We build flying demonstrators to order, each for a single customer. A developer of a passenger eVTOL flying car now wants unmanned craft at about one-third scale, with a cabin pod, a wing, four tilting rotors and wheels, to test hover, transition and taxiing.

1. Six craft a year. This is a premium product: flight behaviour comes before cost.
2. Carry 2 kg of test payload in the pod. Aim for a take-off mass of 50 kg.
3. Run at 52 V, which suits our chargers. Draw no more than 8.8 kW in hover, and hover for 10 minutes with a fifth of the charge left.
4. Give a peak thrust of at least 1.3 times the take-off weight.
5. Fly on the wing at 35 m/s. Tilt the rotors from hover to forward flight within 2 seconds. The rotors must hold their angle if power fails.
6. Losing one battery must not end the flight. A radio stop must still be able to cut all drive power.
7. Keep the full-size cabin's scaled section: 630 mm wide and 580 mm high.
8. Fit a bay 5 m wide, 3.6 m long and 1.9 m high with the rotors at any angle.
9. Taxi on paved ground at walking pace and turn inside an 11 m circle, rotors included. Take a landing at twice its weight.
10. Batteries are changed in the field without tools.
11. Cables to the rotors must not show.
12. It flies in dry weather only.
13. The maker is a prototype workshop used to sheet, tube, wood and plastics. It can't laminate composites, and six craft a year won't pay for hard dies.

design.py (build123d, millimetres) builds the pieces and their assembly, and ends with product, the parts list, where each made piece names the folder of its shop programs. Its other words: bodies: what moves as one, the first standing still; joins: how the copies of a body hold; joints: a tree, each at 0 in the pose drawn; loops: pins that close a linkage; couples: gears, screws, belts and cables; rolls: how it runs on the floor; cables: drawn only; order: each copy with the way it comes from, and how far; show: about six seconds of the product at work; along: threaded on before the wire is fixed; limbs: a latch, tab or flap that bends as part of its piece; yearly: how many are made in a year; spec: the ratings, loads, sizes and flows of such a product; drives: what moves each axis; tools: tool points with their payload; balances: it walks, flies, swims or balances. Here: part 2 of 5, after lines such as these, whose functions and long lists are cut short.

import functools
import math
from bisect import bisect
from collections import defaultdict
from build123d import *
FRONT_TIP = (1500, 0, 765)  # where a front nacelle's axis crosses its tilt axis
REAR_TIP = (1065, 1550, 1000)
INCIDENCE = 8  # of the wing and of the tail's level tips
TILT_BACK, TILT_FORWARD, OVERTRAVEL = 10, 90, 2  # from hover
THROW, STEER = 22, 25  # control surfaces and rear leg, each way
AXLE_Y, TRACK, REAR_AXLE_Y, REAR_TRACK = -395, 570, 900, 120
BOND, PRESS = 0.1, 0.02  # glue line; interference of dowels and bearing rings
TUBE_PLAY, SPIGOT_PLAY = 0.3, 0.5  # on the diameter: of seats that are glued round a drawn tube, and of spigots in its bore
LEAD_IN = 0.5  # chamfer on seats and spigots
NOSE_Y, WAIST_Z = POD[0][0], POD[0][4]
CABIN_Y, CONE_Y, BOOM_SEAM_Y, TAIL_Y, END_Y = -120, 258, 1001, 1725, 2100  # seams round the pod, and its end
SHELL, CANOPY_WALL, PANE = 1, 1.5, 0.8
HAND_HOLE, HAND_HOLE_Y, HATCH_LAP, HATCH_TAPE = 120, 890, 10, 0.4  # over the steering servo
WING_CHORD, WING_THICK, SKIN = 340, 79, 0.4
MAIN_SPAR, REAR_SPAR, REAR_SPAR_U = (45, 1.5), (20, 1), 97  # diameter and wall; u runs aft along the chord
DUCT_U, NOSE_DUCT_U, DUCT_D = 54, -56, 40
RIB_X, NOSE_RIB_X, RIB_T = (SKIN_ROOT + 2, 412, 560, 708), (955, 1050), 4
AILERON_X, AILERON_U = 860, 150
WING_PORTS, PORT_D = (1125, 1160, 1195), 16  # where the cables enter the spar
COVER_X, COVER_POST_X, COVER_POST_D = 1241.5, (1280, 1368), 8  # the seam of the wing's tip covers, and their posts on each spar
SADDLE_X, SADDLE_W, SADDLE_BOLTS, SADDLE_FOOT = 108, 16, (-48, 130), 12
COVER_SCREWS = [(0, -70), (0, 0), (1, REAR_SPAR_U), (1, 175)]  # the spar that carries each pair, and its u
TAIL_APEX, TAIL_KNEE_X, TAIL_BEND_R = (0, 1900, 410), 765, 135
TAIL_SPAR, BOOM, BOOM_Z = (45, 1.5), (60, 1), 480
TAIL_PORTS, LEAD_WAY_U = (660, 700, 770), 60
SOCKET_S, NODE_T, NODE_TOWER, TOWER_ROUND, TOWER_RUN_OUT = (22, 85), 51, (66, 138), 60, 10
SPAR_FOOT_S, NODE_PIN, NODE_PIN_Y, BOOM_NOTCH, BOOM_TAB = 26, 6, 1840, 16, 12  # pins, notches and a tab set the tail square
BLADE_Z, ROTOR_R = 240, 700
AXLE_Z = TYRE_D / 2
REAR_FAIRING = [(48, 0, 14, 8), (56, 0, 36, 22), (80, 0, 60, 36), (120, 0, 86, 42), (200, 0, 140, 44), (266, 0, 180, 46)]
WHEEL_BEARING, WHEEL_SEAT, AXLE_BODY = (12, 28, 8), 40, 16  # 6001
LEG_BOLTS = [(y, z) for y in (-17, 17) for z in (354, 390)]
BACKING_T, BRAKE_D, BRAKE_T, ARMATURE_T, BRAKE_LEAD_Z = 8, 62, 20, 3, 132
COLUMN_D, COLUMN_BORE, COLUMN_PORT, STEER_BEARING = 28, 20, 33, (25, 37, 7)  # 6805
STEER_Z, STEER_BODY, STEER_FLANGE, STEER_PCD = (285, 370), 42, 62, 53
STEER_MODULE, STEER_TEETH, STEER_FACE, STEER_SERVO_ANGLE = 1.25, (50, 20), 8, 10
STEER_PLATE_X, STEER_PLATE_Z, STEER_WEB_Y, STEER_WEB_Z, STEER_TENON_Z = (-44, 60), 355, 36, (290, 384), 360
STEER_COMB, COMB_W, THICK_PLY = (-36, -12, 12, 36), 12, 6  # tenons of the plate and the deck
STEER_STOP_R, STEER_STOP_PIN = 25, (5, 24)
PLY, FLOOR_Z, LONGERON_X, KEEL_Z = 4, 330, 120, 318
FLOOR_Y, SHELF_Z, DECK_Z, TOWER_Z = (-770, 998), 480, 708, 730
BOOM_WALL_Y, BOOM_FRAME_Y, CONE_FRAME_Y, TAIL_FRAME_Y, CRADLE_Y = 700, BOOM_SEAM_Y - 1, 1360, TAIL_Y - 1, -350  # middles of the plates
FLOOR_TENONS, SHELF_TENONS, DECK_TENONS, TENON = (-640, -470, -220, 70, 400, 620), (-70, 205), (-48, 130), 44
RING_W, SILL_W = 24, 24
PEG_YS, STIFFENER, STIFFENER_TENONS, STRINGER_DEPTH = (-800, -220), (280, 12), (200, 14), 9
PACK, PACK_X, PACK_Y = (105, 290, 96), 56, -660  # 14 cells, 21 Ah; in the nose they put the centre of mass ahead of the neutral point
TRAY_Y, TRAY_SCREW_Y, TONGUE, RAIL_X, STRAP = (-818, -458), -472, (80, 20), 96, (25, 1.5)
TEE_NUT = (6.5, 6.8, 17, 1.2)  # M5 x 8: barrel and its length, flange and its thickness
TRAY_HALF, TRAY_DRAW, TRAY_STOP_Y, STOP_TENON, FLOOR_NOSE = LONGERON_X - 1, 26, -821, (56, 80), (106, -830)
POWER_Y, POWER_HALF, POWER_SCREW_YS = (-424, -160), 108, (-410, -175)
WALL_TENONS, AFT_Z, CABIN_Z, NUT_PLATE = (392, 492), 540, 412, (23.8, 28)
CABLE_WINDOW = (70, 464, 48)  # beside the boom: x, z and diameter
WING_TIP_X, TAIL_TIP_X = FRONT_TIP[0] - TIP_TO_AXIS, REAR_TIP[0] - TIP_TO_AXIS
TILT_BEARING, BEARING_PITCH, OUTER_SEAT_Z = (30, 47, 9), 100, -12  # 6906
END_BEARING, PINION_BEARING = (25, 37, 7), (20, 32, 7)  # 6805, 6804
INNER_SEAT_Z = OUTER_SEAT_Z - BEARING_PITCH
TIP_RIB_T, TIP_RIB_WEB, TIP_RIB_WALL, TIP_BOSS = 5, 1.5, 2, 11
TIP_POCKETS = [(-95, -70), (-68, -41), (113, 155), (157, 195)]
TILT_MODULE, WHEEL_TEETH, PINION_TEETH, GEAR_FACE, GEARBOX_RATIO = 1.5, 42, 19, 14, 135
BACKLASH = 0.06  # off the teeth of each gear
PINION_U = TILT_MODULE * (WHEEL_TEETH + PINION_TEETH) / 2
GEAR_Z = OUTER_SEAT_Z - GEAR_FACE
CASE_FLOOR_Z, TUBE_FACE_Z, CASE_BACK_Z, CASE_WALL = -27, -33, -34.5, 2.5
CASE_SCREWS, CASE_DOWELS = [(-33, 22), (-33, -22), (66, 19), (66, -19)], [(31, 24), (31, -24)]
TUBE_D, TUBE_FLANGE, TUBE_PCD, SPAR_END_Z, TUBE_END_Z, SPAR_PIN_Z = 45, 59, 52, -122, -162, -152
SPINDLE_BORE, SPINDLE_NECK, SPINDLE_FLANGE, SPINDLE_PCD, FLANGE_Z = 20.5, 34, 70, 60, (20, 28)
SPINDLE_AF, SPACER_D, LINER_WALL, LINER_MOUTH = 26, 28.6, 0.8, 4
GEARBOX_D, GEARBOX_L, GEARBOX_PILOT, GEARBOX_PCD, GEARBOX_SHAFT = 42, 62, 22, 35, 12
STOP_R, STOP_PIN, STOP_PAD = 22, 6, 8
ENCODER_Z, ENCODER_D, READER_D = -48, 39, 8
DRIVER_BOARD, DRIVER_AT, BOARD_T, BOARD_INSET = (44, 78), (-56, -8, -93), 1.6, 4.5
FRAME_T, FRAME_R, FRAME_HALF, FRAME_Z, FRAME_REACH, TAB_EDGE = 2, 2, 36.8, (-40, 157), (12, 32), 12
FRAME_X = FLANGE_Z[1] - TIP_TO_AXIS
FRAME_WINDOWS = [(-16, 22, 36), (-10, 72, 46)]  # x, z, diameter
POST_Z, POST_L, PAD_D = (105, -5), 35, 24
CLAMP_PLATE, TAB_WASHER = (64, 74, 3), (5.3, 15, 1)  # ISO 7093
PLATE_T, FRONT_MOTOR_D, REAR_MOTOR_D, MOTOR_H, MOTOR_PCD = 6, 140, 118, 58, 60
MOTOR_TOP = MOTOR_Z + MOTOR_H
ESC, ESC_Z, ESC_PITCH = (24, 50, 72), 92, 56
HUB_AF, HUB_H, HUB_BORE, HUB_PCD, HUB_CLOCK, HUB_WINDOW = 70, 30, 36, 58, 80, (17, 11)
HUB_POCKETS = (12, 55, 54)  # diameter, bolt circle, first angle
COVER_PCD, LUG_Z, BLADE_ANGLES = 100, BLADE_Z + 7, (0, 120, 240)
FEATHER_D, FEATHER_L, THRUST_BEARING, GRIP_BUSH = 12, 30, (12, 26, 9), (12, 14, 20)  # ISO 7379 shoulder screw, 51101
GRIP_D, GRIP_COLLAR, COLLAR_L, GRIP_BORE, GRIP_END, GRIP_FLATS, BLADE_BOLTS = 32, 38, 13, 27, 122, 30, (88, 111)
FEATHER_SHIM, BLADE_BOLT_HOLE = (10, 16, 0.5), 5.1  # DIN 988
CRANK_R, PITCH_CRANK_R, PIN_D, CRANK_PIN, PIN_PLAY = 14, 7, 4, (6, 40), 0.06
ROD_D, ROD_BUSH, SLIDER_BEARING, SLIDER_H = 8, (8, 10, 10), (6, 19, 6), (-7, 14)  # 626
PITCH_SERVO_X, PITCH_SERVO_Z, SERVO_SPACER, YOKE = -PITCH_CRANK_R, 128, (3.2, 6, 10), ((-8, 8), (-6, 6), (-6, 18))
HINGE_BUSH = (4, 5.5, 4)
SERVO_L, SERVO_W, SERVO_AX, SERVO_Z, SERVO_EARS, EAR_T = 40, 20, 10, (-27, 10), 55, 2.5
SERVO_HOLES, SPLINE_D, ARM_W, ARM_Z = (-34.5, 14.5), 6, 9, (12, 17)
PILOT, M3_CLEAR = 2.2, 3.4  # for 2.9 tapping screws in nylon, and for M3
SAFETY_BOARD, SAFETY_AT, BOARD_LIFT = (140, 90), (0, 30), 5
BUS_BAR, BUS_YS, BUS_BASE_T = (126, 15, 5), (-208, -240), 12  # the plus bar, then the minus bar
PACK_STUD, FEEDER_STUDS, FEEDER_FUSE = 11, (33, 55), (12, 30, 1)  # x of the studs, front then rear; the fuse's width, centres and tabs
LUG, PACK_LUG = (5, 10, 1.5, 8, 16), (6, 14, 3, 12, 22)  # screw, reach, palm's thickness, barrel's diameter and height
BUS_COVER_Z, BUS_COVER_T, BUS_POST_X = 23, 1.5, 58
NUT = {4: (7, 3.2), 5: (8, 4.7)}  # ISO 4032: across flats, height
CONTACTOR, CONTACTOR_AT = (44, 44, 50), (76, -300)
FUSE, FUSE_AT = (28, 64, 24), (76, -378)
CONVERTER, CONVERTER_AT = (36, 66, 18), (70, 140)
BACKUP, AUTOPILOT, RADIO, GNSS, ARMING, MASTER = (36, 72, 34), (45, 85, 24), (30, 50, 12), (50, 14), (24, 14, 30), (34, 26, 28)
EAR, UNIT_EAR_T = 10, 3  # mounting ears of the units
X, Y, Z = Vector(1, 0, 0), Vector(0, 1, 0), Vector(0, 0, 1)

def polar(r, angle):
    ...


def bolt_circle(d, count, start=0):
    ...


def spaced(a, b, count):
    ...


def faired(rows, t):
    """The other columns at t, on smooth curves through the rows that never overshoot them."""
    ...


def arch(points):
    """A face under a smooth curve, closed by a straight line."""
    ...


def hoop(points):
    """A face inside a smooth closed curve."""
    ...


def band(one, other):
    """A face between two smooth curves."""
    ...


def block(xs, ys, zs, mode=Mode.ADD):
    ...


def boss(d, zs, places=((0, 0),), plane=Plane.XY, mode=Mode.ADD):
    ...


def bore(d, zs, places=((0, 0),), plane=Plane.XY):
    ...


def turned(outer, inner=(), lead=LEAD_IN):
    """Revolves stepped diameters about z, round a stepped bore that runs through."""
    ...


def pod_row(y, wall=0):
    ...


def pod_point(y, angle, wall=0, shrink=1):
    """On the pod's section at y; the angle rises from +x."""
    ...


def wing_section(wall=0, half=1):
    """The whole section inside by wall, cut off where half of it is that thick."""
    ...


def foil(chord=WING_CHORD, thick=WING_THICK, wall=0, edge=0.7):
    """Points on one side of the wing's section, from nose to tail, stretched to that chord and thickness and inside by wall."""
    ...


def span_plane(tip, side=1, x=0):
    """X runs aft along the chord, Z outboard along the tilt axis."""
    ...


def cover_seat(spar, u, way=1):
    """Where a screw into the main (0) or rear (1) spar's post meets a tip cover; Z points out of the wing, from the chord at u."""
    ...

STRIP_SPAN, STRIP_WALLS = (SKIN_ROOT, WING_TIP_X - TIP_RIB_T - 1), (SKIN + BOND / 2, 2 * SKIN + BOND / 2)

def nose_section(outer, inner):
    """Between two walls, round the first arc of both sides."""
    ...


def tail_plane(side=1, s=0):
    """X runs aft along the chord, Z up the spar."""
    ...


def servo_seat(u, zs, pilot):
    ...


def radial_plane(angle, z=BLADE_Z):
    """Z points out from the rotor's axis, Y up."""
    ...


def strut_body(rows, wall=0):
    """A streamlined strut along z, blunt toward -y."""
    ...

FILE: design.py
def make_rear_fairing():
    top = REAR_FAIRING[-1][0]
    with BuildPart() as room:
        add(strut_body(REAR_FAIRING, SHELL))
        for z in (AXLE_Z + 20, top - 3):  # webs that hold it on the leg
            block((-50, 50), (-150, 150), (z, z + 3 + 9 * (z > 200)), Mode.SUBTRACT)
    with BuildPart() as fairing:
        add(strut_body(REAR_FAIRING))
        add(room.part, mode=Mode.SUBTRACT)
        bore(COLUMN_D + 2 * BOND, (AXLE_Z, top))
        bore(AXLE_BODY + 2 * BOND, (-50, 50), [(0, AXLE_Z)], Plane.YZ)
    return fairing.part


# ======== Frame
def plate(sketch, thick):
    with BuildPart() as cut:
        extrude(sketch, thick, dir=Z)
    return cut.part


def holes(d, places):
    with Locations(*places):
        Circle(d / 2, mode=Mode.SUBTRACT)


def patch(xs, ys, radius=0, mode=Mode.ADD):
    with Locations((sum(xs) / 2, sum(ys) / 2)):
        size = abs(xs[1] - xs[0]), abs(ys[1] - ys[0])
        RectangleRounded(*size, radius, mode=mode) if radius else Rectangle(*size, mode=mode)


def rounded(points, radius):
    with BuildSketch() as shape:
        Polygon(*points, align=None)
        fillet(shape.vertices(), radius)
    return shape.sketch


def annulus(*diameters):
    with BuildSketch() as ring:
        Circle(max(diameters) / 2)
        Circle(min(diameters) / 2, mode=Mode.SUBTRACT)
    return ring.sketch


def round_notches(radius):
    """Gives the sketch's inside corners the cutter's radius."""
    offset(amount=radius)
    offset(amount=-radius)


def pod_outline(y, wall=SHELL + BOND):
    """The smaller of the sections at a bulkhead's two faces."""
    pairs = [[pod_point(y + way * PLY / 2, a, wall) for way in (1, -1)] for a in range(90, 450, 5)]
    return hoop([(x, z) for x, _, z in (min(pair, key=lambda p: math.hypot(p[0], p[2] - WAIST_Z)) for pair in pairs)])


TOWER_Y, BAY_FOOT = (CABIN_Y + PLY / 2, CONE_Y - PLY / 2), FLOOR_Z + PLY + 18
BAYS = [((TOWER_Y[0] + 22, TOWER_Y[1] - 22), (BAY_FOOT, SHELF_Z - 16)), ((TOWER_Y[0] + 22, TOWER_Y[1] - 22), (SHELF_Z + 22, DECK_Z - 20)),
        ((TOWER_Y[1] + 26, BOOM_WALL_Y - 24), (BAY_FOOT, AFT_Z - 24)), ((BOOM_WALL_Y + 24, FLOOR_Y[1] - 22), (STEER_WEB_Z[1] + 18, AFT_Z - 24))]
STRUTS = [*[Pos((y0 + y1) / 2, (z0 + z1) / 2) * Rot(Z=-math.degrees(math.atan2(z1 - z0 - 12, y1 - y0 - 20))) for (y0, y1), (z0, z1) in BAYS[:3]],
          Pos(sum(BAYS[2][0]) / 2, AFT_Z - 12)]  # the long diagonals and top chord, which a stiffener keeps from buckling


def make_longeron():
    (front, back), (nose, end) = TOWER_Y, FLOOR_Y
    with BuildSketch() as side:
        Polygon((nose, KEEL_Z), (REAR_AXLE_Y, KEEL_Z), (end, FLOOR_Z), (end, AFT_Z), (back, AFT_Z), (back, TOWER_Z), (front, TOWER_Z),
                (front, AFT_Z), (front - 20, AFT_Z), (CRADLE_Y + 20, CABIN_Z), (TRAY_Y[1], CABIN_Z), (nose, BAY_FOOT), align=None)
        for (y0, y1), (z0, z1) in BAYS:  # a diagonal is left in each bay
            add(rounded([(y0, z0), (y1 - 20, z0), (y0, z1 - 12)], 10), mode=Mode.SUBTRACT)
            add(rounded([(y1, z0 + 12), (y1, z1), (y0 + 20, z1)], 10), mode=Mode.SUBTRACT)
        add(rounded([(CRADLE_Y + 30, BAY_FOOT), (front - 24, BAY_FOOT), (front - 24, AFT_Z - 34), (CRADLE_Y + 30, CABIN_Z - 24)], 10), mode=Mode.SUBTRACT)
        patch((BOOM_WALL_Y + 24, REAR_AXLE_Y - STEER_WEB_Y - 24), (BAY_FOOT - 8, STEER_WEB_Z[1] - 4), 10, Mode.SUBTRACT)
        for z in WALL_TENONS:
            patch((end, end + PLY), (z - TENON / 2, z + TENON / 2))
        with Locations(*[(y, z + PLY / 2) for z, ys in ((FLOOR_Z, FLOOR_TENONS), (SHELF_Z, SHELF_TENONS), (DECK_Z, DECK_TENONS)) for y in ys]):
            Rectangle(TENON + BOND, PLY + BOND, mode=Mode.SUBTRACT)
        with Locations(*[(BOOM_WALL_Y, z) for z in WALL_TENONS], *[(REAR_AXLE_Y + way * STEER_WEB_Y, STEER_TENON_Z) for way in (1, -1)]):
            Rectangle(PLY + BOND, TENON + BOND, mode=Mode.SUBTRACT)
        with Locations(*STRUTS), GridLocations(STIFFENER_TENONS[0], 0, 2, 1):
            Rectangle(STIFFENER_TENONS[1] + BOND, PLY + BOND, mode=Mode.SUBTRACT)
        holes(6.6, [(AXLE_Y + y, z) for y, z in LEG_BOLTS])
    return plate(side.sketch, PLY)


def make_stiffener():
    long, deep = STIFFENER
    with BuildSketch() as strip:
        Trapezoid(long, deep, 20, align=(Align.CENTER, Align.MIN))
        with GridLocations(STIFFENER_TENONS[0], 0, 2, 1):
            Rectangle(STIFFENER_TENONS[1], 2 * PLY)
    return plate(strip.sketch, PLY)


def seam_height(y, way, depth=0):
    """Inside the crown's (1) or the belly's (-1) seam."""
    return (pod_row(y, SHELL + BOND)[2] if way > 0 else pod_row(y, SHELL + BOND / 5)[1]) - way * depth


def stringer(way, ends):
    return plate(band(*([(y, seam_height(y, way, depth)) for y in spaced(*ends, 13)] for depth in (0, STRINGER_DEPTH))), THICK_PLY)


def make_front_spine():
    return stringer(1, (CONE_Y - PLY / 2, HAND_HOLE_Y - HAND_HOLE / 2))


def make_rear_spine():
    return stringer(1, (HAND_HOLE_Y + HAND_HOLE / 2, TAIL_FRAME_Y + PLY / 2))


def make_front_keel():
    return stringer(-1, (CABIN_Y - PLY / 2, REAR_AXLE_Y - STEER_WEB_Y - PLY))


def make_rear_keel():
    return stringer(-1, (REAR_AXLE_Y + STEER_WEB_Y + PLY, TAIL_FRAME_Y + PLY / 2))


def stringer_notches(y, ways=(1, -1)):
    for way in ways:
        patch((-(THICK_PLY + BOND) / 2, (THICK_PLY + BOND) / 2), [seam_height(y, way, depth) for depth in (-2, STRINGER_DEPTH + 0.6)], mode=Mode.SUBTRACT)


def between_longerons(ends, tenons):
    patch((-LONGERON_X, LONGERON_X), ends)
    with Locations(*[(0, at) for at in tenons]):
        Rectangle(2 * (LONGERON_X + PLY), TENON)


RAIL_SCREW_YS = (TRAY_SCREW_Y, *POWER_SCREW_YS)


def make_floor():
    half, nose = FLOOR_NOSE
    with BuildSketch() as floor:
        between_longerons((FLOOR_Y[0], BOOM_WALL_Y + PLY / 2), FLOOR_TENONS)
        Polygon((-half, nose), (half, nose), (LONGERON_X, FLOOR_Y[0]), (-LONGERON_X, FLOOR_Y[0]), align=None)
        for ys in ((-804, -635), (-610, -452), (-426, -200)):
            patch((-84, 84), ys, 10, Mode.SUBTRACT)
        for ys in ((-150, -10), (15, 50), (80, 115), (140, 235), (265, 460), (485, 680)):
            patch((-92, 92), ys, 15, Mode.SUBTRACT)
        holes(TEE_NUT[0], [(x, y) for x in (-RAIL_X, RAIL_X) for y in RAIL_SCREW_YS])
        with Locations(*[(side * sum(STOP_TENON) / 2, TRAY_STOP_Y) for side in (1, -1)]):
            Rectangle(STOP_TENON[1] - STOP_TENON[0] + BOND, PLY + BOND, mode=Mode.SUBTRACT)
    return plate(floor.sketch, PLY)


def make_tray_stop():
    with BuildSketch() as stop:  # holds the battery tray's tongue down
        patch((-FLOOR_NOSE[0], FLOOR_NOSE[0]), (FLOOR_Z + PLY, FLOOR_Z + PLY + 26))
        patch((-TONGUE[0] / 2 - 0.6, TONGUE[0] / 2 + 0.6), (FLOOR_Z, FLOOR_Z + 3 * PLY + 0.8), mode=Mode.SUBTRACT)
        for side in (1, -1):
            patch([side * x for x in STOP_TENON], (FLOOR_Z, FLOOR_Z + PLY))
    return plate(stop.sketch, PLY)


STEER_SERVO = Pos(*polar(STEER_MODULE * sum(STEER_TEETH) / 2, STEER_SERVO_ANGLE)) * Rot(Z=90)
STEER_HOLES, STEER_SERVO_HOLES = [polar(STEER_PCD / 2, a) for a in (55, 125, 235, 305)], [(STEER_SERVO.position.X, STEER_SERVO.position.Y + y) for y in SERVO_HOLES]


def between_webs(xs):
    patch(xs, (PLY / 2 - STEER_WEB_Y, STEER_WEB_Y - PLY / 2))
    with Locations(*[(x, 0) for x in STEER_COMB]):
        Rectangle(COMB_W, 2 * STEER_WEB_Y + PLY)


def make_steering_plate():
    pin = STEER_STOP_PIN[0]
    swing = STEER + OVERTRAVEL + math.degrees(math.asin(pin / 2 / STEER_STOP_R))
    with BuildSketch() as slot:  # its ends meet the pin in the steering gear
        Circle(STEER_STOP_R + pin / 2 + 0.6)
        Polygon((0, 0), polar(STEER_FLANGE, 180 - swing), polar(STEER_FLANGE, 180 + swing), align=None, mode=Mode.INTERSECT)
    with BuildSketch() as outline:  # carries the rear leg into a web ahead of it and one behind
        between_webs(STEER_PLATE_X)
        holes(STEER_BODY + 0.3, [(0, 0)])
        add(slot.sketch, mode=Mode.SUBTRACT)
        holes(4.5, STEER_HOLES)
        holes(3, STEER_SERVO_HOLES)  # M3: the servo is changed from above, through the hatch
        with Locations(STEER_SERVO * Pos(X=SERVO_AX - SERVO_L / 2)):
            RectangleRounded(SERVO_L + 0.6, SERVO_W + 0.6, 1, mode=Mode.SUBTRACT)
    return plate(outline.sketch, PLY)


def make_steering_deck():
    with BuildSketch() as deck:  # holds the housing's foot: with the plate above, it takes the leg's moment as a couple
        between_webs((STEER_PLATE_X[0], -STEER_PLATE_X[0]))
        holes(STEER_BODY + BOND, [(0, 0)])
    return plate(deck.sketch, THICK_PLY)


def make_steering_web():
    low, top = STEER_WEB_Z
    with BuildSketch() as web:
        between_longerons((FLOOR_Z - PLY, top), [STEER_TENON_Z])
        Polygon((-54, low), (54, low), (LONGERON_X, FLOOR_Z - PLY), (-LONGERON_X, FLOOR_Z - PLY), align=None)
        for z, thick in ((STEER_PLATE_Z, PLY), (low, THICK_PLY)):
            with Locations(*[(x, z + thick / 2) for x in STEER_COMB]):
                Rectangle(COMB_W + BOND, thick + BOND, mode=Mode.SUBTRACT)
    return plate(web.sketch, PLY)


def ear_holes(size, at):
    return [(at[0], at[1] + way * (size[1] + EAR) / 2) for way in (1, -1)]


def board_holes(size):
    return [(i * (size[0] / 2 - BOARD_INSET), j * (size[1] / 2 - BOARD_INSET)) for i in (1, -1) for j in (1, -1)]


SHELF_UNITS = {"Contactor": (CONTACTOR, CONTACTOR_AT), "Fuse holder": (FUSE, FUSE_AT)}
AVIONICS_AT = {"Autopilot": (0, 140), "Arming plug": (-35, -92), "Master switch": (30, -88), "Radio": (-35, -46), "Satellite receiver": (-12, 224), "Backup battery": (56, 214)}
TRAY_UNITS = [*[(name, size, AVIONICS_AT[name]) for name, size in (("Autopilot", AUTOPILOT), ("Arming plug", ARMING), ("Master switch", MASTER))],
              *[("Converter", CONVERTER, (side * CONVERTER_AT[0], CONVERTER_AT[1])) for side in (1, -1)]]
BUS_Y, BUS_SCREW_X, FUSED_Y = sum(BUS_YS) / 2, 44, BUS_YS[0] + FEEDER_FUSE[1]
BUS_HALF, BUS_STUDS = BUS_BAR[0] / 2 + 2, [(side * x, d) for side in (1, -1) for x, d in ((PACK_STUD, PACK_LUG[0]), *[(x, LUG[0]) for x in FEEDER_STUDS])]
FUSE_XS, BUS_POSTS = [x for x, d in BUS_STUDS if d == LUG[0]], [(x, BUS_Y) for x in (BUS_POST_X, -BUS_POST_X)]


def make_power_shelf():
    with BuildSketch() as shelf:  # wired on the bench; it lies open in the cabin
        patch((-POWER_HALF, POWER_HALF), POWER_Y, 8)
        holes(M3_CLEAR, [p for size, (x, y) in SHELF_UNITS.values() for side in (1, -1) for p in ear_holes(size, (side * x, y))] + [(x, BUS_Y) for x in (-BUS_SCREW_X, BUS_SCREW_X)])
        holes(5.5, [(x, y) for x in (-RAIL_X, RAIL_X) for y in POWER_SCREW_YS])
        patch((-56, 56), (POWER_Y[0] + 18, BUS_YS[1] - 18), 15, Mode.SUBTRACT)
    return plate(shelf.sketch, PLY)


def make_wing_deck():
    with BuildSketch() as deck:
        between_longerons((SADDLE_BOLTS[0] - 32, SADDLE_BOLTS[1] + 32), DECK_TENONS)
        patch((-80, 80), (SADDLE_BOLTS[0] - 14, SADDLE_BOLTS[1]), 15, Mode.SUBTRACT)
        holes(9, [(side * SADDLE_X, y) for side in (1, -1) for y in SADDLE_BOLTS])
    return plate(deck.sketch, PLY)


def make_nut_plate():
    with BuildSketch() as outline:  # bonded under the deck against the longeron, so a wing bolt is worked from above alone
        RectangleRounded(*NUT_PLATE, 6)
        holes(8, [(0, 0)])
    return plate(outline.sketch, BACKING_T)


def boom_ways(window=CABLE_WINDOW[2]):
    x, z, least = CABLE_WINDOW
    holes(BOOM[0] + TUBE_PLAY, [(0, BOOM_Z)])
    holes(window, [(side * (x + (window - least) * 0.4), z) for side in (1, -1)])


def make_boom_wall():
    with BuildSketch() as wall:
        between_longerons((FLOOR_Z + PLY, AFT_Z), WALL_TENONS)
        boom_ways()
        patch((-BOOM_TAB / 2, BOOM_TAB / 2), (BOOM_Z + BOOM[0] / 2 - 5, BOOM_Z + BOOM[0] / 2 + 2))
        patch((-90, 90), (354, 420), 15, Mode.SUBTRACT)
    return plate(wall.sketch, PLY)


def ring_frame(y, stringers):
    outside = LONGERON_X + PLY + BOND / 2
    with BuildSketch() as frame:
        patch((-400, 400), (0, 900))
        add(pod_outline(y, RING_W), mode=Mode.SUBTRACT)
        for side in (1, -1):
            patch((side * outside, side * (outside + 16)), (0, 900))
            patch((side * (outside - 14), side * outside), (0, KEEL_Z - BOND / 2))
        patch((-outside, outside), (DECK_Z - 14, DECK_Z + 10))
        add(pod_outline(y, SHELL + 1.5 * BOND), mode=Mode.INTERSECT)
        stringer_notches(y, stringers)
    return plate(frame.sketch, PLY)


def make_cabin_frame():
    return ring_frame(CABIN_Y, (-1,))


def make_wing_frame():
    return ring_frame(CONE_Y, (1, -1))


def make_boom_frame():
    with BuildSketch() as frame:
        add(pod_outline(BOOM_FRAME_Y, SHELL + BOND / 4))
        boom_ways()
        with Locations(*[(side * (LONGERON_X + PLY / 2), z) for side in (1, -1) for z in WALL_TENONS]):
            Rectangle(PLY + BOND, TENON + BOND, mode=Mode.SUBTRACT)
        patch((-100, 100), (324, 424), 45, Mode.SUBTRACT)
        patch((-96, 96), (528, 618), 44, Mode.SUBTRACT)
        for side in (1, -1):
            patch((side * 138, side * 166), (424, 540), 13, Mode.SUBTRACT)
        stringer_notches(BOOM_FRAME_Y)
    return plate(frame.sketch, PLY)


def make_cone_frame():
    with BuildSketch() as frame:
        add(pod_outline(CONE_FRAME_Y))
        boom_ways(80)
        patch((-52, 52), (524, 564), 19, Mode.SUBTRACT)
        patch((-62, 62), (356, 418), 30, Mode.SUBTRACT)
        stringer_notches(CONE_FRAME_Y)
    return plate(frame.sketch, PLY)


def make_tail_frame():
    with BuildSketch() as frame:
        add(pod_outline(TAIL_FRAME_Y, SHELL))
        boom_ways()
        patch((-46, 46), (390, 432), 20, Mode.SUBTRACT)
        stringer_notches(TAIL_FRAME_Y)
    return plate(frame.sketch, PLY)


def make_gear_cradle():
    outside = LONGERON_X + PLY + BOND / 2
    with BuildSketch() as cradle:
        Polygon((-180, 0), (180, 0), (180, FLOOR_Z), (outside + 20, CABIN_Z), (-outside - 20, CABIN_Z), (-180, FLOOR_Z), align=None)
        add(pod_outline(CRADLE_Y), mode=Mode.INTERSECT)
        patch((-outside, outside), (FLOOR_Z, WAIST_Z), mode=Mode.SUBTRACT)
        for side in (1, -1):
            patch((side * (LONGERON_X - BOND / 2), side * outside), (KEEL_Z, WAIST_Z), mode=Mode.SUBTRACT)
        patch((-70, 70), (268, 302), 15, Mode.SUBTRACT)
    return plate(cradle.sketch, PLY)


def on_sill(y):
    return [(side * pod_row(y, SHELL + SILL_W / 2)[0], y) for side in (1, -1)]


def sill_plate(inset, peg_play):
    with BuildSketch() as sill:
        for wall, past, mode in ((inset, 0, Mode.ADD), (SHELL + SILL_W, 1, Mode.SUBTRACT)):
            stations = [NOSE_Y + wall + s * s for s in spaced(0, math.sqrt(CABIN_Y - PLY / 2 - BOND + past - NOSE_Y - wall), 25)[1:]]
            right = [(pod_row(y, wall)[0], y) for y in stations]
            add(arch([(-x, y) for x, y in right[::-1]] + [(0, NOSE_Y + wall)] + right), mode=mode)
        holes(6 + peg_play, [p for y in PEG_YS for p in on_sill(y)])
    return plate(sill.sketch, RIB_T)


def make_sill():
    return sill_plate(SHELL + 0.25, BOND)


def make_canopy_sill():
    return sill_plate(CANOPY_WALL + 0.25, 0.4)


def make_avionics_tray():
    with BuildSketch() as tray:
        between_longerons((CABIN_Y + 6, CONE_Y - 6), SHELF_TENONS)
        holes(M3_CLEAR, [p for _, size, at in TRAY_UNITS for p in ear_holes(size, at)] + [(x, SAFETY_AT[1] + y) for x, y in board_holes(SAFETY_BOARD)])
        with Locations(SAFETY_AT):
            RectangleRounded(SAFETY_BOARD[0] - 26, SAFETY_BOARD[1], 10, mode=Mode.SUBTRACT)
        for side in (1, -1):
            patch((side * 76, side * 106), (-50, 84), 10, Mode.SUBTRACT)
    return plate(tray.sketch, PLY)


def make_battery_rail():
    with BuildSketch() as rail:
        patch((-10, 10), (TRAY_Y[0], POWER_Y[1]), 4)  # under the tray's whole travel, and the power shelf
        holes(TEE_NUT[0] + 0.3, [(0, y) for y in RAIL_SCREW_YS])
    return plate(rail.sketch, PLY)


def make_battery_tray():
    (nose, end), (wide, long) = TRAY_Y, TONGUE
    edge = [(wide / 2 - 5, nose - long), (wide / 2, nose - long / 3), (wide / 2, nose), (FLOOR_NOSE[0], nose), (TRAY_HALF, FLOOR_Y[0]), (TRAY_HALF, end)]
    with BuildSketch() as tray:  # the longerons guide it, and its tapered tongue slides under the stop
        Polygon(*edge, *[(-x, y) for x, y in edge[::-1]], align=None)
        for side in (1, -1):
            holes(5.5, [(side * RAIL_X, TRAY_SCREW_Y)])
            with Locations((side * PACK_X, PACK_Y)):
                with GridLocations(0, PACK[1] + 4, 1, 2):
                    Rectangle(STRAP[0] + 2, 4, mode=Mode.SUBTRACT)
                with GridLocations(0, PACK[1] / 2 - 10, 1, 2):
                    RectangleRounded(64, 110, 15, mode=Mode.SUBTRACT)
        patch((-42, 42), (end - 44, end - 14), 14, Mode.SUBTRACT)  # hand hold
    return plate(tray.sketch, PLY)


def make_bus_base():
    long, wide, thick = BUS_BAR
    with BuildPart() as base:
        block((-BUS_HALF, BUS_HALF), (BUS_YS[1], FUSED_Y), (0, 2))
        block((-BUS_SCREW_X + 8, BUS_SCREW_X - 8), (BUS_Y - 1, BUS_Y + 1), (0, BUS_COVER_Z))  # barrier between the poles
        for y in BUS_YS:
            block((-BUS_HALF, BUS_HALF), (y - wide / 2 - 1.5, y + wide / 2 + 1.5), (0, BUS_BASE_T - 1))
            block((-long / 2 - 0.2, long / 2 + 0.2), (y - wide / 2 - 0.2, y + wide / 2 + 0.2), (BUS_BASE_T - thick, BUS_BASE_T), Mode.SUBTRACT)
            block((2 - long / 2, long / 2 - 2), (y - 5, y + 5), (2, BUS_BASE_T), Mode.SUBTRACT)
        posts = [(x, FUSED_Y) for x in FUSE_XS]
        boss(13, (0, BUS_BASE_T - 0.5), posts)  # each holds the nut under a fuse's far end
        with BuildSketch(Plane.XY.offset(BUS_BASE_T)):
            with Locations(*posts):
                RegularPolygon(NUT[5][0] / 2 + BOND, 6, major_radius=False)
        extrude(amount=-NUT[5][1], mode=Mode.SUBTRACT)
        bore(5.6, (2, BUS_BASE_T), posts)
        boss(7, (0, BUS_COVER_Z), BUS_POSTS)
        bore(PILOT, (BUS_COVER_Z - 10, BUS_COVER_Z), BUS_POSTS)
        boss(9, (0, UNIT_EAR_T), [(x, BUS_Y) for x in (-BUS_SCREW_X, BUS_SCREW_X)])
        bore(M3_CLEAR, (0, UNIT_EAR_T), [(x, BUS_Y) for x in (-BUS_SCREW_X, BUS_SCREW_X)])
    return base.part


def make_bus_cover():
    ys, top = (BUS_YS[1] - 5.5, FUSED_Y + 5.5), BUS_COVER_Z + BUS_COVER_T
    with BuildPart() as cover:  # over the bars, fuses and studs; the lugs' sleeved barrels stand beside it
        block((-BUS_HALF - 2, BUS_HALF + 2), ys, (BUS_BASE_T - 2, top))
        block((BUS_COVER_T - BUS_HALF - 2, BUS_HALF + 2 - BUS_COVER_T), ys, (0, BUS_COVER_Z), Mode.SUBTRACT)
        block((-PACK_STUD - 7, PACK_STUD + 7), (BUS_YS[0] + BUS_BAR[1] / 2, ys[1]), (0, top), Mode.SUBTRACT)
        bore(3.2, (0, top), BUS_POSTS)
    return cover.part


def make_bus_bar():
    with BuildSketch() as bar:
        RectangleRounded(*BUS_BAR[:2], 2)
        for x, d in BUS_STUDS:
            holes(d, [(x, 0)])
    return plate(bar.sketch, BUS_BAR[2])


def bare_board(size):
    with BuildSketch() as board:
        Rectangle(*size)
        holes(3.2, board_holes(size))
    return plate(board.sketch, BOARD_T)


def make_driver_board():
    return bare_board(DRIVER_BOARD)


def make_safety_board():
    return bare_board(SAFETY_BOARD)


# ======== Spars, ribs and their fittings
def pipe(size, zs, plane=Plane.XY):
    boss(size[0], zs, plane=plane)
    bore(size[0] - 2 * size[1], zs, plane=plane)


MAIN_SPAR_END, REAR_SPAR_END = WING_TIP_X + SPAR_END_Z, WING_TIP_X - TIP_RIB_WEB - 0.5
BOOM_Y = (BOOM_WALL_Y + PLY / 2 + BOND - math.sqrt(BOOM_NOTCH ** 2 - BOOM_TAB ** 2) / 2, TAIL_APEX[1])  # its notch seats on the wall's tab
BOOM_HOLES = [(BOOM_NOTCH, BOOM_Y[0]), (NODE_PIN + BOND, NODE_PIN_Y)]
PORT_SIDES = (1, 1, -1)  # the power leads enter the main spar from aft, the data cable from ahead


def make_main_spar():
    with BuildPart() as spar:
        pipe(MAIN_SPAR, (-MAIN_SPAR_END, MAIN_SPAR_END))
        for x, way in zip(WING_PORTS, PORT_SIDES):
            bore(PORT_D, (0, way * MAIN_SPAR[0]), [(0, x), (0, -x)], Plane.YZ)
        bore(PIN_D + BOND, (-MAIN_SPAR[0], 0), [(0, side * (WING_TIP_X + SPAR_PIN_Z)) for side in (1, -1)], Plane.YZ)
    return spar.part


def make_rear_spar():
    with BuildPart() as spar:
        pipe(REAR_SPAR, (-REAR_SPAR_END, REAR_SPAR_END))
    return spar.part


def make_boom():
    with BuildPart() as boom:
        pipe(BOOM, BOOM_Y)
        for d, y in BOOM_HOLES:
            bore(d, (0, BOOM[0]), [(0, y)], Plane.XZ)
    return boom.part


def rib_blank():
    with BuildSketch() as rib:
        add(wing_section(SKIN + BOND / 2, 1.5))
        add(nose_section(0, STRIP_WALLS[1] + BOND / 2), mode=Mode.SUBTRACT)
        holes(MAIN_SPAR[0] + TUBE_PLAY, [(0, 0)])
        holes(REAR_SPAR[0] + TUBE_PLAY, [(REAR_SPAR_U, 0)])
        holes(DUCT_D, [(DUCT_U, 0), (NOSE_DUCT_U, 0)])
    return rib.sketch


def make_wing_rib():
    with BuildPart() as rib:
        extrude(rib_blank(), RIB_T, dir=Z)
        bore(HINGE_BUSH[1] + BOND, (0, RIB_T), [(AILERON_U, 0)])
    return rib.part


def make_nose_rib():
    with BuildPart() as rib:
        extrude(rib_blank(), RIB_T, dir=Z)
        block((AILERON_U - 20, WING_CHORD), (-40, 40), (0, RIB_T), Mode.SUBTRACT)
    return rib.part


def make_servo_rib():
    with BuildPart() as rib:
        extrude(rib_blank(), RIB_T, dir=Z)
        servo_seat(AILERON_U, (0, RIB_T), M3_CLEAR)
    return rib.part


def cover_post(spar):
    (d, _), u, x = (MAIN_SPAR, REAR_SPAR)[spar], (0, REAR_SPAR_U)[spar], COVER_POST_X[spar]
    screws = [at for carrier, at in COVER_SCREWS if carrier == spar]
    with BuildPart() as post:  # a collar on the spar and an arm along the chord, with two posts under each tip cover
        boss(d + 4, (x - 6, x + 6), [(u, 0)])
        block(screws, (-3, 3), (x - 1.5, x + 1.5))
        for at in screws:
            if at != u:
                block((at - 4.5, at + 4.5), (-3, 3), (x - 4.5, x + 4.5))
            for way in (1, -1):
                seat = cover_seat(spar, at, way)
                boss(COVER_POST_D, (0.5 - math.dist(seat.origin, (at, 0, x)), -SKIN - 1.5 * BOND), plane=seat)
                bore(PILOT, (-10, 0), plane=seat)
        bore(d + TUBE_PLAY, (x - 6, x + 6), [(u, 0)])
    return post.part


def make_main_cover_post():
    return cover_post(0)


def make_rear_cover_post():
    return cover_post(1)


SADDLE_SEAT = DECK_Z + PLY - FRONT_TIP[2]
SADDLE_BORES = [((0, 0), MAIN_SPAR[0] + TUBE_PLAY), (polar(REAR_SPAR_U, -INCIDENCE), REAR_SPAR[0] + TUBE_PLAY)]


def lead_in(d, z, places=((0, 0),), way=1, plane=Plane.XY):
    """Chamfers the mouths of bores that open toward +z (way 1) or -z."""
    with Locations(*[plane.location * Pos(x, y, z - way * LEAD_IN / 2) for x, y in places]):
        Cone(*(d / 2, d / 2 + LEAD_IN)[::way], LEAD_IN, mode=Mode.SUBTRACT)


def make_wing_saddle():
    with BuildPart() as saddle:
        with BuildSketch():
            patch((SADDLE_BOLTS[0] - 11, SADDLE_BOLTS[1] + 11), (SADDLE_SEAT, SADDLE_SEAT + SADDLE_FOOT), 2)
            patch((0, REAR_SPAR_U), (SADDLE_SEAT + 4, 0), mode=Mode.SUBTRACT)
            for (y, z), d in SADDLE_BORES:
                patch((y - d / 3, y + d / 3), (SADDLE_SEAT + 1, z))
                with Locations((y, z)):
                    Circle(d / 2 + 4)
            round_notches(5.5)
            for at, d in SADDLE_BORES:
                holes(d, [at])
        extrude(amount=SADDLE_W)
        for at, d in SADDLE_BORES:
            lead_in(d, SADDLE_W, [at])
        bore(8.5, (SADDLE_SEAT, 0), [(SADDLE_W / 2, y) for y in SADDLE_BOLTS], Plane.ZX)
    return saddle.part


TAIL_RISE = math.degrees(math.acos(tail_plane().z_dir.X))  # the spar's bend at the knee
KNEE_S = math.dist(TAIL_APEX, (TAIL_KNEE_X, *REAR_TIP[1:]))
KNEE_LEG = TAIL_BEND_R * math.tan(math.radians(TAIL_RISE / 2))
TAIL_SPAR_TIP = TAIL_TIP_X + SPAR_END_Z - TAIL_KNEE_X - KNEE_LEG
NODE_PLANE = Plane(TAIL_APEX, X, X.cross(tail_plane().z_dir))


def tail_spar_plane(side=1):
    along = tail_plane(side).z_dir
    return Plane(TAIL_APEX, X * side - along * abs(along.X), along)


TAIL_PORT_WAY = tail_spar_plane().to_local_coords(Vector(TAIL_APEX) - tail_plane().x_dir)
SPAR_NOTCH = Plane(Z * SPAR_FOOT_S, Z, Y)
SPAR_TIP_PIN = Plane(tail_spar_plane().location.inverse() * span_plane(REAR_TIP, 1, TAIL_TIP_X + SPAR_PIN_Z).location * Rot(Y=-90))
BOOM_IN_NODE = Plane(NODE_PLANE.location.inverse() * Plane((0, TAIL_APEX[1], BOOM_Z), X, Y).location)
NODE_PINS = [*[Plane((*polar(SPAR_FOOT_S, angle), -NODE_T / 2), X, Z) for angle in (TAIL_RISE, 180 - TAIL_RISE)],
             Plane(BOOM_IN_NODE.location * Plane((0, -NODE_TOWER[0] / 2, NODE_PIN_Y - TAIL_APEX[1]), X, Y).location)]  # Z points into the node


def socket_plane(side):
    c, s = polar(1, TAIL_RISE)
    return Plane((0, 0, 0), Z, (side * c, s, 0))


@functools.cache
def make_tail_spar():
    start, knee = Z * SPAR_FOOT_S, Z * KNEE_S
    out = Z.rotate(Axis.Y, TAIL_RISE)
    with BuildPart() as spar:
        with BuildLine() as path:
            Line(start, knee - Z * KNEE_LEG)
            TangentArc(knee - Z * KNEE_LEG, knee + out * KNEE_LEG, tangent=Z)
            Line(knee + out * KNEE_LEG, knee + out * (KNEE_LEG + TAIL_SPAR_TIP))
        with BuildSketch(Plane(start)):
            Circle(TAIL_SPAR[0] / 2)
            Circle(TAIL_SPAR[0] / 2 - TAIL_SPAR[1], mode=Mode.SUBTRACT)
        sweep(path=path.wire())
        for s in TAIL_PORTS:
            bore(PORT_D, (0, TAIL_SPAR[0]), plane=Plane(Z * s, Z, TAIL_PORT_WAY))
        for d, plane in ((NODE_PIN, SPAR_NOTCH), (PIN_D, SPAR_TIP_PIN)):
            bore(d + BOND, (0, TAIL_SPAR[0]), plane=plane)
    return spar.part


def node_outline():
    with BuildSketch() as outline:
        for angle in (TAIL_RISE, 180 - TAIL_RISE):
            Rectangle(SOCKET_S[1], NODE_T, rotation=angle, align=(Align.MIN, Align.CENTER))
        patch((-NODE_TOWER[0] / 2 - 0.5, NODE_TOWER[0] / 2 + 0.5), (0, NODE_TOWER[1]), 25)
        round_notches(8.5)
        patch((-60, 60), (-40, -5), mode=Mode.SUBTRACT)
    return outline.sketch


def node_corners(d, way):
    """What is milled away to leave one half of a socket round."""
    with BuildSketch() as corners:
        patch((-d / 2 - 2, d / 2 + 2), (way * 2, way * d))
        holes(d, [(0, 0)])
    return corners.sketch

def make_tail_node():
    r = NODE_TOWER[0] / 2
    with BuildSketch() as crown:  # what is milled away round the boom
        SlotArc(Edge.make_three_point_arc(*(polar(r + TOWER_RUN_OUT, a - 90) for a in spaced(-TOWER_ROUND, TOWER_ROUND, 3))), 2 * TOWER_RUN_OUT)
        patch((-2 * r, 2 * r), (-r - 1, -3 * r))
    with BuildPart() as node:
        extrude(node_outline(), NODE_T / 2, dir=Z, both=True)
        for side in (1, -1):
            extrude(socket_plane(side) * node_corners(NODE_T - BOND, side), SOCKET_S[1], both=True, mode=Mode.SUBTRACT)
            bore(TAIL_SPAR[0] + TUBE_PLAY, SOCKET_S, plane=socket_plane(side))
            lead_in(TAIL_SPAR[0] + TUBE_PLAY, SOCKET_S[1], plane=socket_plane(side))
        extrude(BOOM_IN_NODE * crown.sketch, 120, both=True, mode=Mode.SUBTRACT)
        bore(BOOM[0] + TUBE_PLAY, (-120, 60), plane=BOOM_IN_NODE)
        for pin in NODE_PINS:
            bore(NODE_PIN - PRESS, (-1, 8), plane=pin)
    return node.part


# ======== Tilt drive
def gear_outline(module, teeth):
    """Involute teeth of 20 degrees, one of them on +x."""
    pitch = module * teeth / 2
    base, root, tip = pitch * math.cos(math.radians(20)), pitch - 1.25 * module, pitch + module

    def unrolled(r):
        a = math.acos(min(base / r, 1))
        return math.degrees(math.tan(a) - a)

    flank = [(r, 90 / teeth - math.degrees(BACKLASH / 2 / pitch) + unrolled(pitch) - unrolled(r)) for r in (max(base, root), pitch, tip)]
    edges = []
    for k in range(teeth):
        up, down, following = ([polar(r, 360 * (k + n) / teeth + way * a) for r, a in [(root, flank[0][1])] + flank] for n, way in ((0, -1), (0, 1), (1, -1)))
        edges += [Edge.make_three_point_arc(*up[1:]), Edge.make_line(up[3], down[3]), Edge.make_three_point_arc(*down[:0:-1]), Edge.make_line(down[0], following[0])]
        if base > root:
            edges += [Edge.make_line(*up[:2]), Edge.make_line(*down[:2])]
    return Face(Wire(edges))


WHEEL_ROOM, PINION_ROOM = TILT_MODULE * (WHEEL_TEETH + 2) + 2, GEARBOX_PCD + 11
GEARBOX_HOLES = [(PINION_U + x, y) for x, y in bolt_circle(GEARBOX_PCD, 4, 45)]
TUBE_HOLES = bolt_circle(TUBE_PCD, 6, 30)
RIB_LIP, CASE_EYE, CSK_D = SPINDLE_NECK + 2, SPINDLE_NECK + 1, 9.2
PINION_SEAT, PINION_RELIEF = (-TIP_BOSS, PINION_BEARING[2] - TIP_BOSS), PINION_BEARING[1] - 3


def countersink(z, places):
    with Locations(*[(x, y, z - CSK_D / 4) for x, y in places]):
        Cone(0, CSK_D / 2, CSK_D / 2, mode=Mode.SUBTRACT)


def make_tip_rib():
    wall = [(p.X, p.Y) for p in foil(wall=SKIN + TIP_RIB_WALL)]
    with BuildPart() as rib:
        extrude(wing_section(SKIN + BOND / 2, 0.8), TIP_RIB_T, dir=-Z)
        with BuildSketch(Plane.XY.offset(-TIP_RIB_WEB)):
            for a, b in TIP_POCKETS:
                add(rounded([(u, way * faired(wall, u)[0]) for u, way in ((a, -1), (b, -1), (b, 1), (a, 1))], 3.2))
        extrude(amount=TIP_RIB_T, dir=-Z, mode=Mode.SUBTRACT)
        with BuildSketch():
            for u, bearing in ((0, TILT_BEARING), (PINION_U, PINION_BEARING)):
                with Locations((u, 0)):
                    Circle(bearing[1] / 2 + 3.5)
            round_notches(6.5)
        extrude(amount=TIP_BOSS, dir=-Z)
        boss(REAR_SPAR[0] + 4, (-TIP_BOSS, 0), [(REAR_SPAR_U, 0)])
        bore(REAR_SPAR[0] + TUBE_PLAY, (-TIP_BOSS, -TIP_RIB_WEB), [(REAR_SPAR_U, 0)])
        bore(PINION_RELIEF, (-TIP_BOSS, -TIP_RIB_WEB), [(PINION_U, 0)])
        bore(PINION_BEARING[1] - PRESS, PINION_SEAT, [(PINION_U, 0)])
        lead_in(PINION_BEARING[1] - PRESS, -TIP_BOSS, [(PINION_U, 0)], -1)
        bore(TILT_BEARING[1] - PRESS, (-TIP_BOSS, OUTER_SEAT_Z + TILT_BEARING[2]))
        lead_in(TILT_BEARING[1] - PRESS, -TIP_BOSS, way=-1)
        lead_in(REAR_SPAR[0] + TUBE_PLAY, -TIP_BOSS, [(REAR_SPAR_U, 0)], -1)
        bore(RIB_LIP, (-TIP_BOSS, 0))
        bore(4.5, (-TIP_RIB_T, 0), CASE_SCREWS)
        countersink(0, CASE_SCREWS)
        bore(PIN_D + PRESS, (-TIP_RIB_T, 0), CASE_DOWELS)
    return rib.part


def make_gear_case():
    with BuildPart() as case:
        with BuildSketch(Plane.XY.offset(CASE_BACK_Z)):
            Circle(WHEEL_ROOM / 2 + CASE_WALL)
            with Locations((PINION_U, 0)):
                Circle(PINION_ROOM / 2 + CASE_WALL)
            with Locations(*CASE_SCREWS):
                Circle(5)
            with Locations((CASE_DOWELS[0][0], 0)):
                SlotCenterToCenter(2 * CASE_DOWELS[0][1], 10, rotation=90)
            round_notches(5.5)
        extrude(amount=-TIP_RIB_T - CASE_BACK_Z, dir=Z)
        bore(WHEEL_ROOM, (CASE_FLOOR_Z, 0))
        bore(PINION_ROOM, (CASE_FLOOR_Z, 0), [(PINION_U, 0)])
        bore(CASE_EYE, (CASE_BACK_Z, 0))
        bore(GEARBOX_PILOT, (CASE_BACK_Z, 0), [(PINION_U, 0)])
        bore(TUBE_FLANGE, (CASE_BACK_Z, TUBE_FACE_Z))
        lead_in(GEARBOX_PILOT, CASE_BACK_Z, [(PINION_U, 0)], -1)
        lead_in(TUBE_FLANGE, CASE_BACK_Z, way=-1)
        bore(3, (CASE_BACK_Z, CASE_FLOOR_Z), TUBE_HOLES)
        bore(4.5, (CASE_BACK_Z, CASE_FLOOR_Z), GEARBOX_HOLES)
        countersink(CASE_FLOOR_Z, GEARBOX_HOLES)
        bore(STOP_PIN - PRESS, (CASE_BACK_Z, CASE_FLOOR_Z), [(-STOP_R, 0)])
        bore(4, (-TIP_RIB_T - 10, 0), CASE_SCREWS)
        bore(PIN_D - PRESS, (-TIP_RIB_T - 10, 0), CASE_DOWELS)
        bore(3.3, (-TIP_RIB_T - 12, 0), CASE_SCREWS)
        bore(3.8, (-TIP_RIB_T - 11, 0), CASE_DOWELS)
    return case.part


# Turned pieces: steps of (diameter, from, to), outside and inside
CIRCLIP = (23.9, 1.2, 3, 4.4)  # DIN 471 for a shaft of 25: groove, thickness, width of its back and of its lugs
HEX_Z, NECK_Z = (GEAR_Z, OUTER_SEAT_Z), OUTER_SEAT_Z + TILT_BEARING[2]
SPINDLE_Z = (INNER_SEAT_Z - 4, FLANGE_Z[1] + FRAME_T)
SPINDLE = ([(END_BEARING[0] + PRESS / 2, SPINDLE_Z[0], HEX_Z[0]), (TILT_BEARING[0] - 0.4, *HEX_Z), (TILT_BEARING[0] + PRESS / 2, OUTER_SEAT_Z, NECK_Z), (SPINDLE_NECK, NECK_Z, FLANGE_Z[0]),
            (SPINDLE_FLANGE, *FLANGE_Z), (TILT_BEARING[0], FLANGE_Z[1], SPINDLE_Z[1])], [(SPINDLE_BORE, *SPINDLE_Z)])
SPACER_Z, TUBE_NECK_Z = (INNER_SEAT_Z + END_BEARING[2], GEAR_Z), TUBE_FACE_Z - 4.5
FLANGE_POCKETS = (13, bolt_circle(52, 6, 30))
SPINDLE_SPACER = ([(SPACER_D, *SPACER_Z)], [(END_BEARING[0] + 0.1, *SPACER_Z)])
SPIGOT_D = MAIN_SPAR[0] - 2 * MAIN_SPAR[1] - SPIGOT_PLAY
BEARING_TUBE = ([(SPIGOT_D, TUBE_END_Z, SPAR_END_Z), (TUBE_D, SPAR_END_Z, TUBE_NECK_Z), (TUBE_FLANGE - 0.05, TUBE_NECK_Z, TUBE_FACE_Z)],
                [(35, TUBE_END_Z, INNER_SEAT_Z), (END_BEARING[1] - PRESS / 2, INNER_SEAT_Z, SPACER_Z[0]), (TUBE_D - 3.5, SPACER_Z[0], TUBE_FACE_Z)])  # the spread circlip takes 34.2


def make_spindle():
    groove = (INNER_SEAT_Z - CIRCLIP[1] - 0.1, INNER_SEAT_Z)
    with BuildPart() as spindle:
        turned(*SPINDLE)
        bore(SPINDLE_NECK, groove)
        pipe((CIRCLIP[0], (CIRCLIP[0] - SPINDLE_BORE) / 2), groove)
        with BuildSketch(Plane.XY.offset(HEX_Z[0])):  # six flats drive the wheel
            Circle(SPINDLE_NECK / 2)
            RegularPolygon(SPINDLE_AF / 2, 6, major_radius=False, mode=Mode.SUBTRACT)
        extrude(amount=HEX_Z[1] - HEX_Z[0], mode=Mode.SUBTRACT)
        bore(5, FLANGE_Z, bolt_circle(SPINDLE_PCD, 6))
        bore(FLANGE_POCKETS[0], FLANGE_Z, FLANGE_POCKETS[1])
    return spindle.part


def make_spindle_liner():
    start, end = SPINDLE_Z
    with BuildPart() as liner:  # keeps the cables off the metal where they twist and turn
        boss(TILT_BEARING[0] - 1, (end, end + LINER_MOUTH))
        boss(SPINDLE_BORE - 2 * BOND, (start - 2, end))
        bore(SPINDLE_BORE - 2 * (BOND + LINER_WALL), (start - 2, end + LINER_MOUTH))
        fillet(liner.faces().sort_by(Axis.Z)[-1].inner_wires()[0].edges(), LINER_MOUTH - 0.5)
    return liner.part


def plain_turned(steps, lead=LEAD_IN):
    with BuildPart() as piece:
        turned(*steps, lead)
    return piece.part


def make_spindle_spacer():
    return plain_turned(SPINDLE_SPACER)


def make_bearing_tube():
    with BuildPart() as tube:  # its spigot is glued and pinned in the spar
        turned(*BEARING_TUBE)
        bore(3.4, (TUBE_NECK_Z, TUBE_FACE_Z), TUBE_HOLES)
        bore(READER_D + BOND, (-TUBE_D, 0), [(0, ENCODER_Z)], Plane.YZ)
        bore(PIN_D - PRESS, (-TUBE_D, 0), [(0, SPAR_PIN_Z)], Plane.YZ)
        bore(GEARBOX_D + 1, (TUBE_NECK_Z, TUBE_FACE_Z), [(PINION_U, 0)])
    return tube.part


PINION_KEYWAY = (4, GEARBOX_SHAFT / 2 + 1.8)  # DIN 6885: width, reach from the axis
GEAR_FIT, HEX_FIT, GEAR_RELIEF = 0.02, 0.05, 0.5  # the hubs stand proud of the teeth
TEETH_Z, PINION_L = (GEAR_RELIEF, GEAR_FACE - GEAR_RELIEF), PINION_SEAT[1] - GEAR_Z
WHEEL_POCKETS = (8.5, [polar(STOP_R, a) for a in spaced(-54, 138, 7)])
WHEEL_BLANK = ([(36, 0, TEETH_Z[0]), (TILT_MODULE * (WHEEL_TEETH + 2), *TEETH_Z), (35, TEETH_Z[1], GEAR_FACE)], [(SPINDLE_AF, 0, GEAR_FACE)])
PINION_BLANK = ([(23, 0, TEETH_Z[0]), (TILT_MODULE * (PINION_TEETH + 2), *TEETH_Z), (23, TEETH_Z[1], GEAR_FACE + 0.8), (PINION_BEARING[0] - GEAR_FIT / 2, GEAR_FACE + 0.8, PINION_L)],
                [(GEARBOX_SHAFT + GEAR_FIT, 0, PINION_L)])


def make_tilt_wheel():
    first = -90 - INCIDENCE + TILT_BACK + OVERTRAVEL
    play = math.degrees(0.25 / STOP_R)
    with BuildPart() as wheel:
        extrude(Pos(Z=TEETH_Z[0]) * gear_outline(TILT_MODULE, WHEEL_TEETH), TEETH_Z[1] - TEETH_Z[0], dir=Z)
        for d, *zs in WHEEL_BLANK[0][::2]:
            boss(d, zs)
        hexagon(SPINDLE_AF + HEX_FIT, (0, GEAR_FACE), Mode.SUBTRACT)
        lead_in(SPINDLE_AF, GEAR_FACE)
        lead_in(SPINDLE_AF, 0, way=-1)
        with BuildSketch():  # the slot's ends meet the padded stop pin
            SlotArc(Edge.make_three_point_arc(*(polar(STOP_R, a) for a in spaced(first - play, first + play - TILT_BACK - TILT_FORWARD - 2 * OVERTRAVEL, 3))), STOP_PAD + 0.5)
        extrude(amount=GEAR_FACE, dir=Z, mode=Mode.SUBTRACT)
        bore(WHEEL_POCKETS[0], (0, GEAR_FACE), WHEEL_POCKETS[1])
    return wheel.part


def make_tilt_pinion():
    with BuildPart() as pinion:  # its journal runs in the tip rib
        extrude(Pos(Z=TEETH_Z[0]) * gear_outline(TILT_MODULE, PINION_TEETH), TEETH_Z[1] - TEETH_Z[0], dir=Z)
        boss(PINION_BLANK[0][0][0], (0, PINION_BLANK[0][2][2]))
        turned([(PINION_BLANK[0][3][0], TEETH_Z[0], PINION_L)], lead=0.3)
        bore(GEARBOX_SHAFT + GEAR_FIT, (0, PINION_L))
        lead_in(GEARBOX_SHAFT + GEAR_FIT, PINION_L)
        lead_in(GEARBOX_SHAFT + GEAR_FIT, 0, way=-1)
        block((0, PINION_KEYWAY[1]), (-PINION_KEYWAY[0] / 2, PINION_KEYWAY[0] / 2), (0, PINION_L), Mode.SUBTRACT)
    return pinion.part


DRIVER_PLANE = Plane(DRIVER_AT, X, Y)


def make_board_bracket():
    u, v, z = DRIVER_AT
    with BuildPart() as bracket:
        with BuildSketch(DRIVER_PLANE.offset(-7)):
            RectangleRounded(*DRIVER_BOARD, 4)
            RectangleRounded(DRIVER_BOARD[0] - 18, DRIVER_BOARD[1] - 18, 4, mode=Mode.SUBTRACT)
        extrude(amount=4)
        boss(7, (-7, 0), board_holes(DRIVER_BOARD), DRIVER_PLANE)
        bore(PILOT, (-7, 0), board_holes(DRIVER_BOARD), DRIVER_PLANE)
        block((u + DRIVER_BOARD[0] / 2 - 2, 0), (v - 7, v - 3), (z - 12, z + 12))
        boss(TUBE_D + 4, (z - 12, z + 12))
        bore(TUBE_D + 2 * BOND, (z - 12, z + 12))
        block((12, TUBE_D), (-TUBE_D, TUBE_D), (z - 12, z + 12), Mode.SUBTRACT)  # open toward the gearmotor
    return bracket.part


# ======== Nacelle frame and rotor head
MOTOR_HOLES, SPINDLE_HOLES = bolt_circle(MOTOR_PCD, 4, 45), bolt_circle(SPINDLE_PCD, 6, 30)
ESC_HOLES = [(0, ESC_Z + way * ESC_PITCH / 2) for way in (1, -1)]
WEB_HOLES = [(TILT_BEARING[0] + 0.2, [(0, 0)]), (5.5, SPINDLE_HOLES), (3.4, ESC_HOLES), (36, [(0, ESC_Z)])]  # diameter, places (y, z)
FRAME_BEND = FRAME_R + FRAME_T
WEB_TOP = FRAME_Z[1] - FRAME_BEND - 3


def frame_side():
    """The flat of a side flange, in (x, z)."""
    root, (narrow, wide), top = FRAME_X + FRAME_BEND, FRAME_REACH, FRAME_Z[1] - FRAME_BEND
    with BuildSketch() as side:
        Polygon((root, FRAME_Z[0]), (-24, FRAME_Z[0]), (narrow, -12), (wide, 50), (wide, top), (-wide, top), (-wide, WEB_TOP), (root, WEB_TOP), align=None)
        for x, z, d in FRAME_WINDOWS:
            holes(d, [(x, z)])
        holes(4.5, [(0, z) for z in POST_Z])
        holes(M3_CLEAR, [(PITCH_SERVO_X - x, PITCH_SERVO_Z) for x in SERVO_HOLES])
        with Locations((PITCH_SERVO_X + SERVO_L / 2 - SERVO_AX, PITCH_SERVO_Z)):
            RectangleRounded(SERVO_L + 0.6, SERVO_W + 0.6, 1, mode=Mode.SUBTRACT)
    return side.sketch


def make_nacelle_frame():
    flat = FRAME_HALF - FRAME_BEND
    with BuildSketch() as bend:
        Circle(FRAME_BEND)
        Circle(FRAME_R, mode=Mode.SUBTRACT)
        Rectangle(FRAME_BEND, FRAME_BEND, align=Align.MIN, mode=Mode.INTERSECT)
    with BuildPart() as frame:
        block((FRAME_X, FRAME_X + FRAME_T), (0, flat), (FRAME_Z[0], WEB_TOP))
        extrude(Plane((FRAME_X + FRAME_BEND, flat, FRAME_Z[0]), Y, Z) * bend.sketch, WEB_TOP - FRAME_Z[0], dir=Z)
        extrude(Plane.XZ.offset(-FRAME_HALF) * frame_side(), FRAME_T, dir=-Y)
        extrude(Plane((-FRAME_REACH[1], flat, FRAME_Z[1] - FRAME_BEND), Y, X) * bend.sketch, 2 * FRAME_REACH[1], dir=X)
        block((-FRAME_REACH[1], FRAME_REACH[1]), (TAB_EDGE, flat), (FRAME_Z[1] - FRAME_T, FRAME_Z[1]))
        mirror(about=Plane.XZ)
        for d, places in WEB_HOLES:
            bore(d, (FRAME_X, FRAME_X + FRAME_T), places, Plane.YZ)
        bore(5.5, (WEB_TOP, FRAME_Z[1]), MOTOR_HOLES)
    return frame.part


def make_clamp_plate():
    with BuildSketch() as outline:  # clamps the frame's web to the spindle, out to its bends
        RectangleRounded(*CLAMP_PLATE[:2], 14)
        holes(40, [(0, 0)])
        holes(5.5, SPINDLE_HOLES)
    return plate(outline.sketch, CLAMP_PLATE[2])


def make_motor_plate():
    with BuildSketch() as outline:
        RectangleRounded(58, 58, 8)
        holes(5.5, MOTOR_HOLES)
        holes(15, bolt_circle(33, 4))
        holes(ROD_BUSH[1], [(0, 0)])
    return plate(outline.sketch, PLATE_T)


HUB_HOLES = bolt_circle(HUB_PCD, 3, HUB_CLOCK)


def make_rotor_hub():
    with BuildPart() as hub:
        with BuildSketch() as outline:
            RegularPolygon(HUB_AF / 2, 6, major_radius=False, rotation=30)
            fillet(outline.vertices(), 4)
            holes(HUB_BORE, [(0, 0)])
            holes(5.5, HUB_HOLES)
            holes(HUB_POCKETS[0], bolt_circle(HUB_POCKETS[1], 3, HUB_POCKETS[2]))
        extrude(amount=HUB_H)
        lead_in(HUB_BORE, HUB_H)
        lead_in(HUB_BORE, 0, way=-1)
        for angle in BLADE_ANGLES:
            bore(10, (10, HUB_AF), plane=radial_plane(angle, BLADE_Z - MOTOR_TOP))
            with BuildSketch(radial_plane(angle, BLADE_Z - MOTOR_TOP)):  # the grip's pin swings in it
                with Locations((CRANK_R, 0)):
                    SlotOverall(*HUB_WINDOW, rotation=90)
            extrude(amount=HUB_AF, mode=Mode.SUBTRACT)
    return hub.part


FEATHER_Z = HUB_AF / 2 + FEATHER_SHIM[2]
GRIP_START, THRUST_Z = FEATHER_Z + 0.5, FEATHER_Z + FEATHER_L - THRUST_BEARING[2]
BLADE_GRIP = ([(GRIP_COLLAR, GRIP_START, GRIP_START + COLLAR_L), (GRIP_D, GRIP_START + COLLAR_L, GRIP_END)],
              [(GRIP_BUSH[1], GRIP_START, THRUST_Z), (THRUST_BEARING[1], THRUST_Z, THRUST_Z + 4), (GRIP_BORE, THRUST_Z + 4, GRIP_END)])  # the shaft washer runs clear
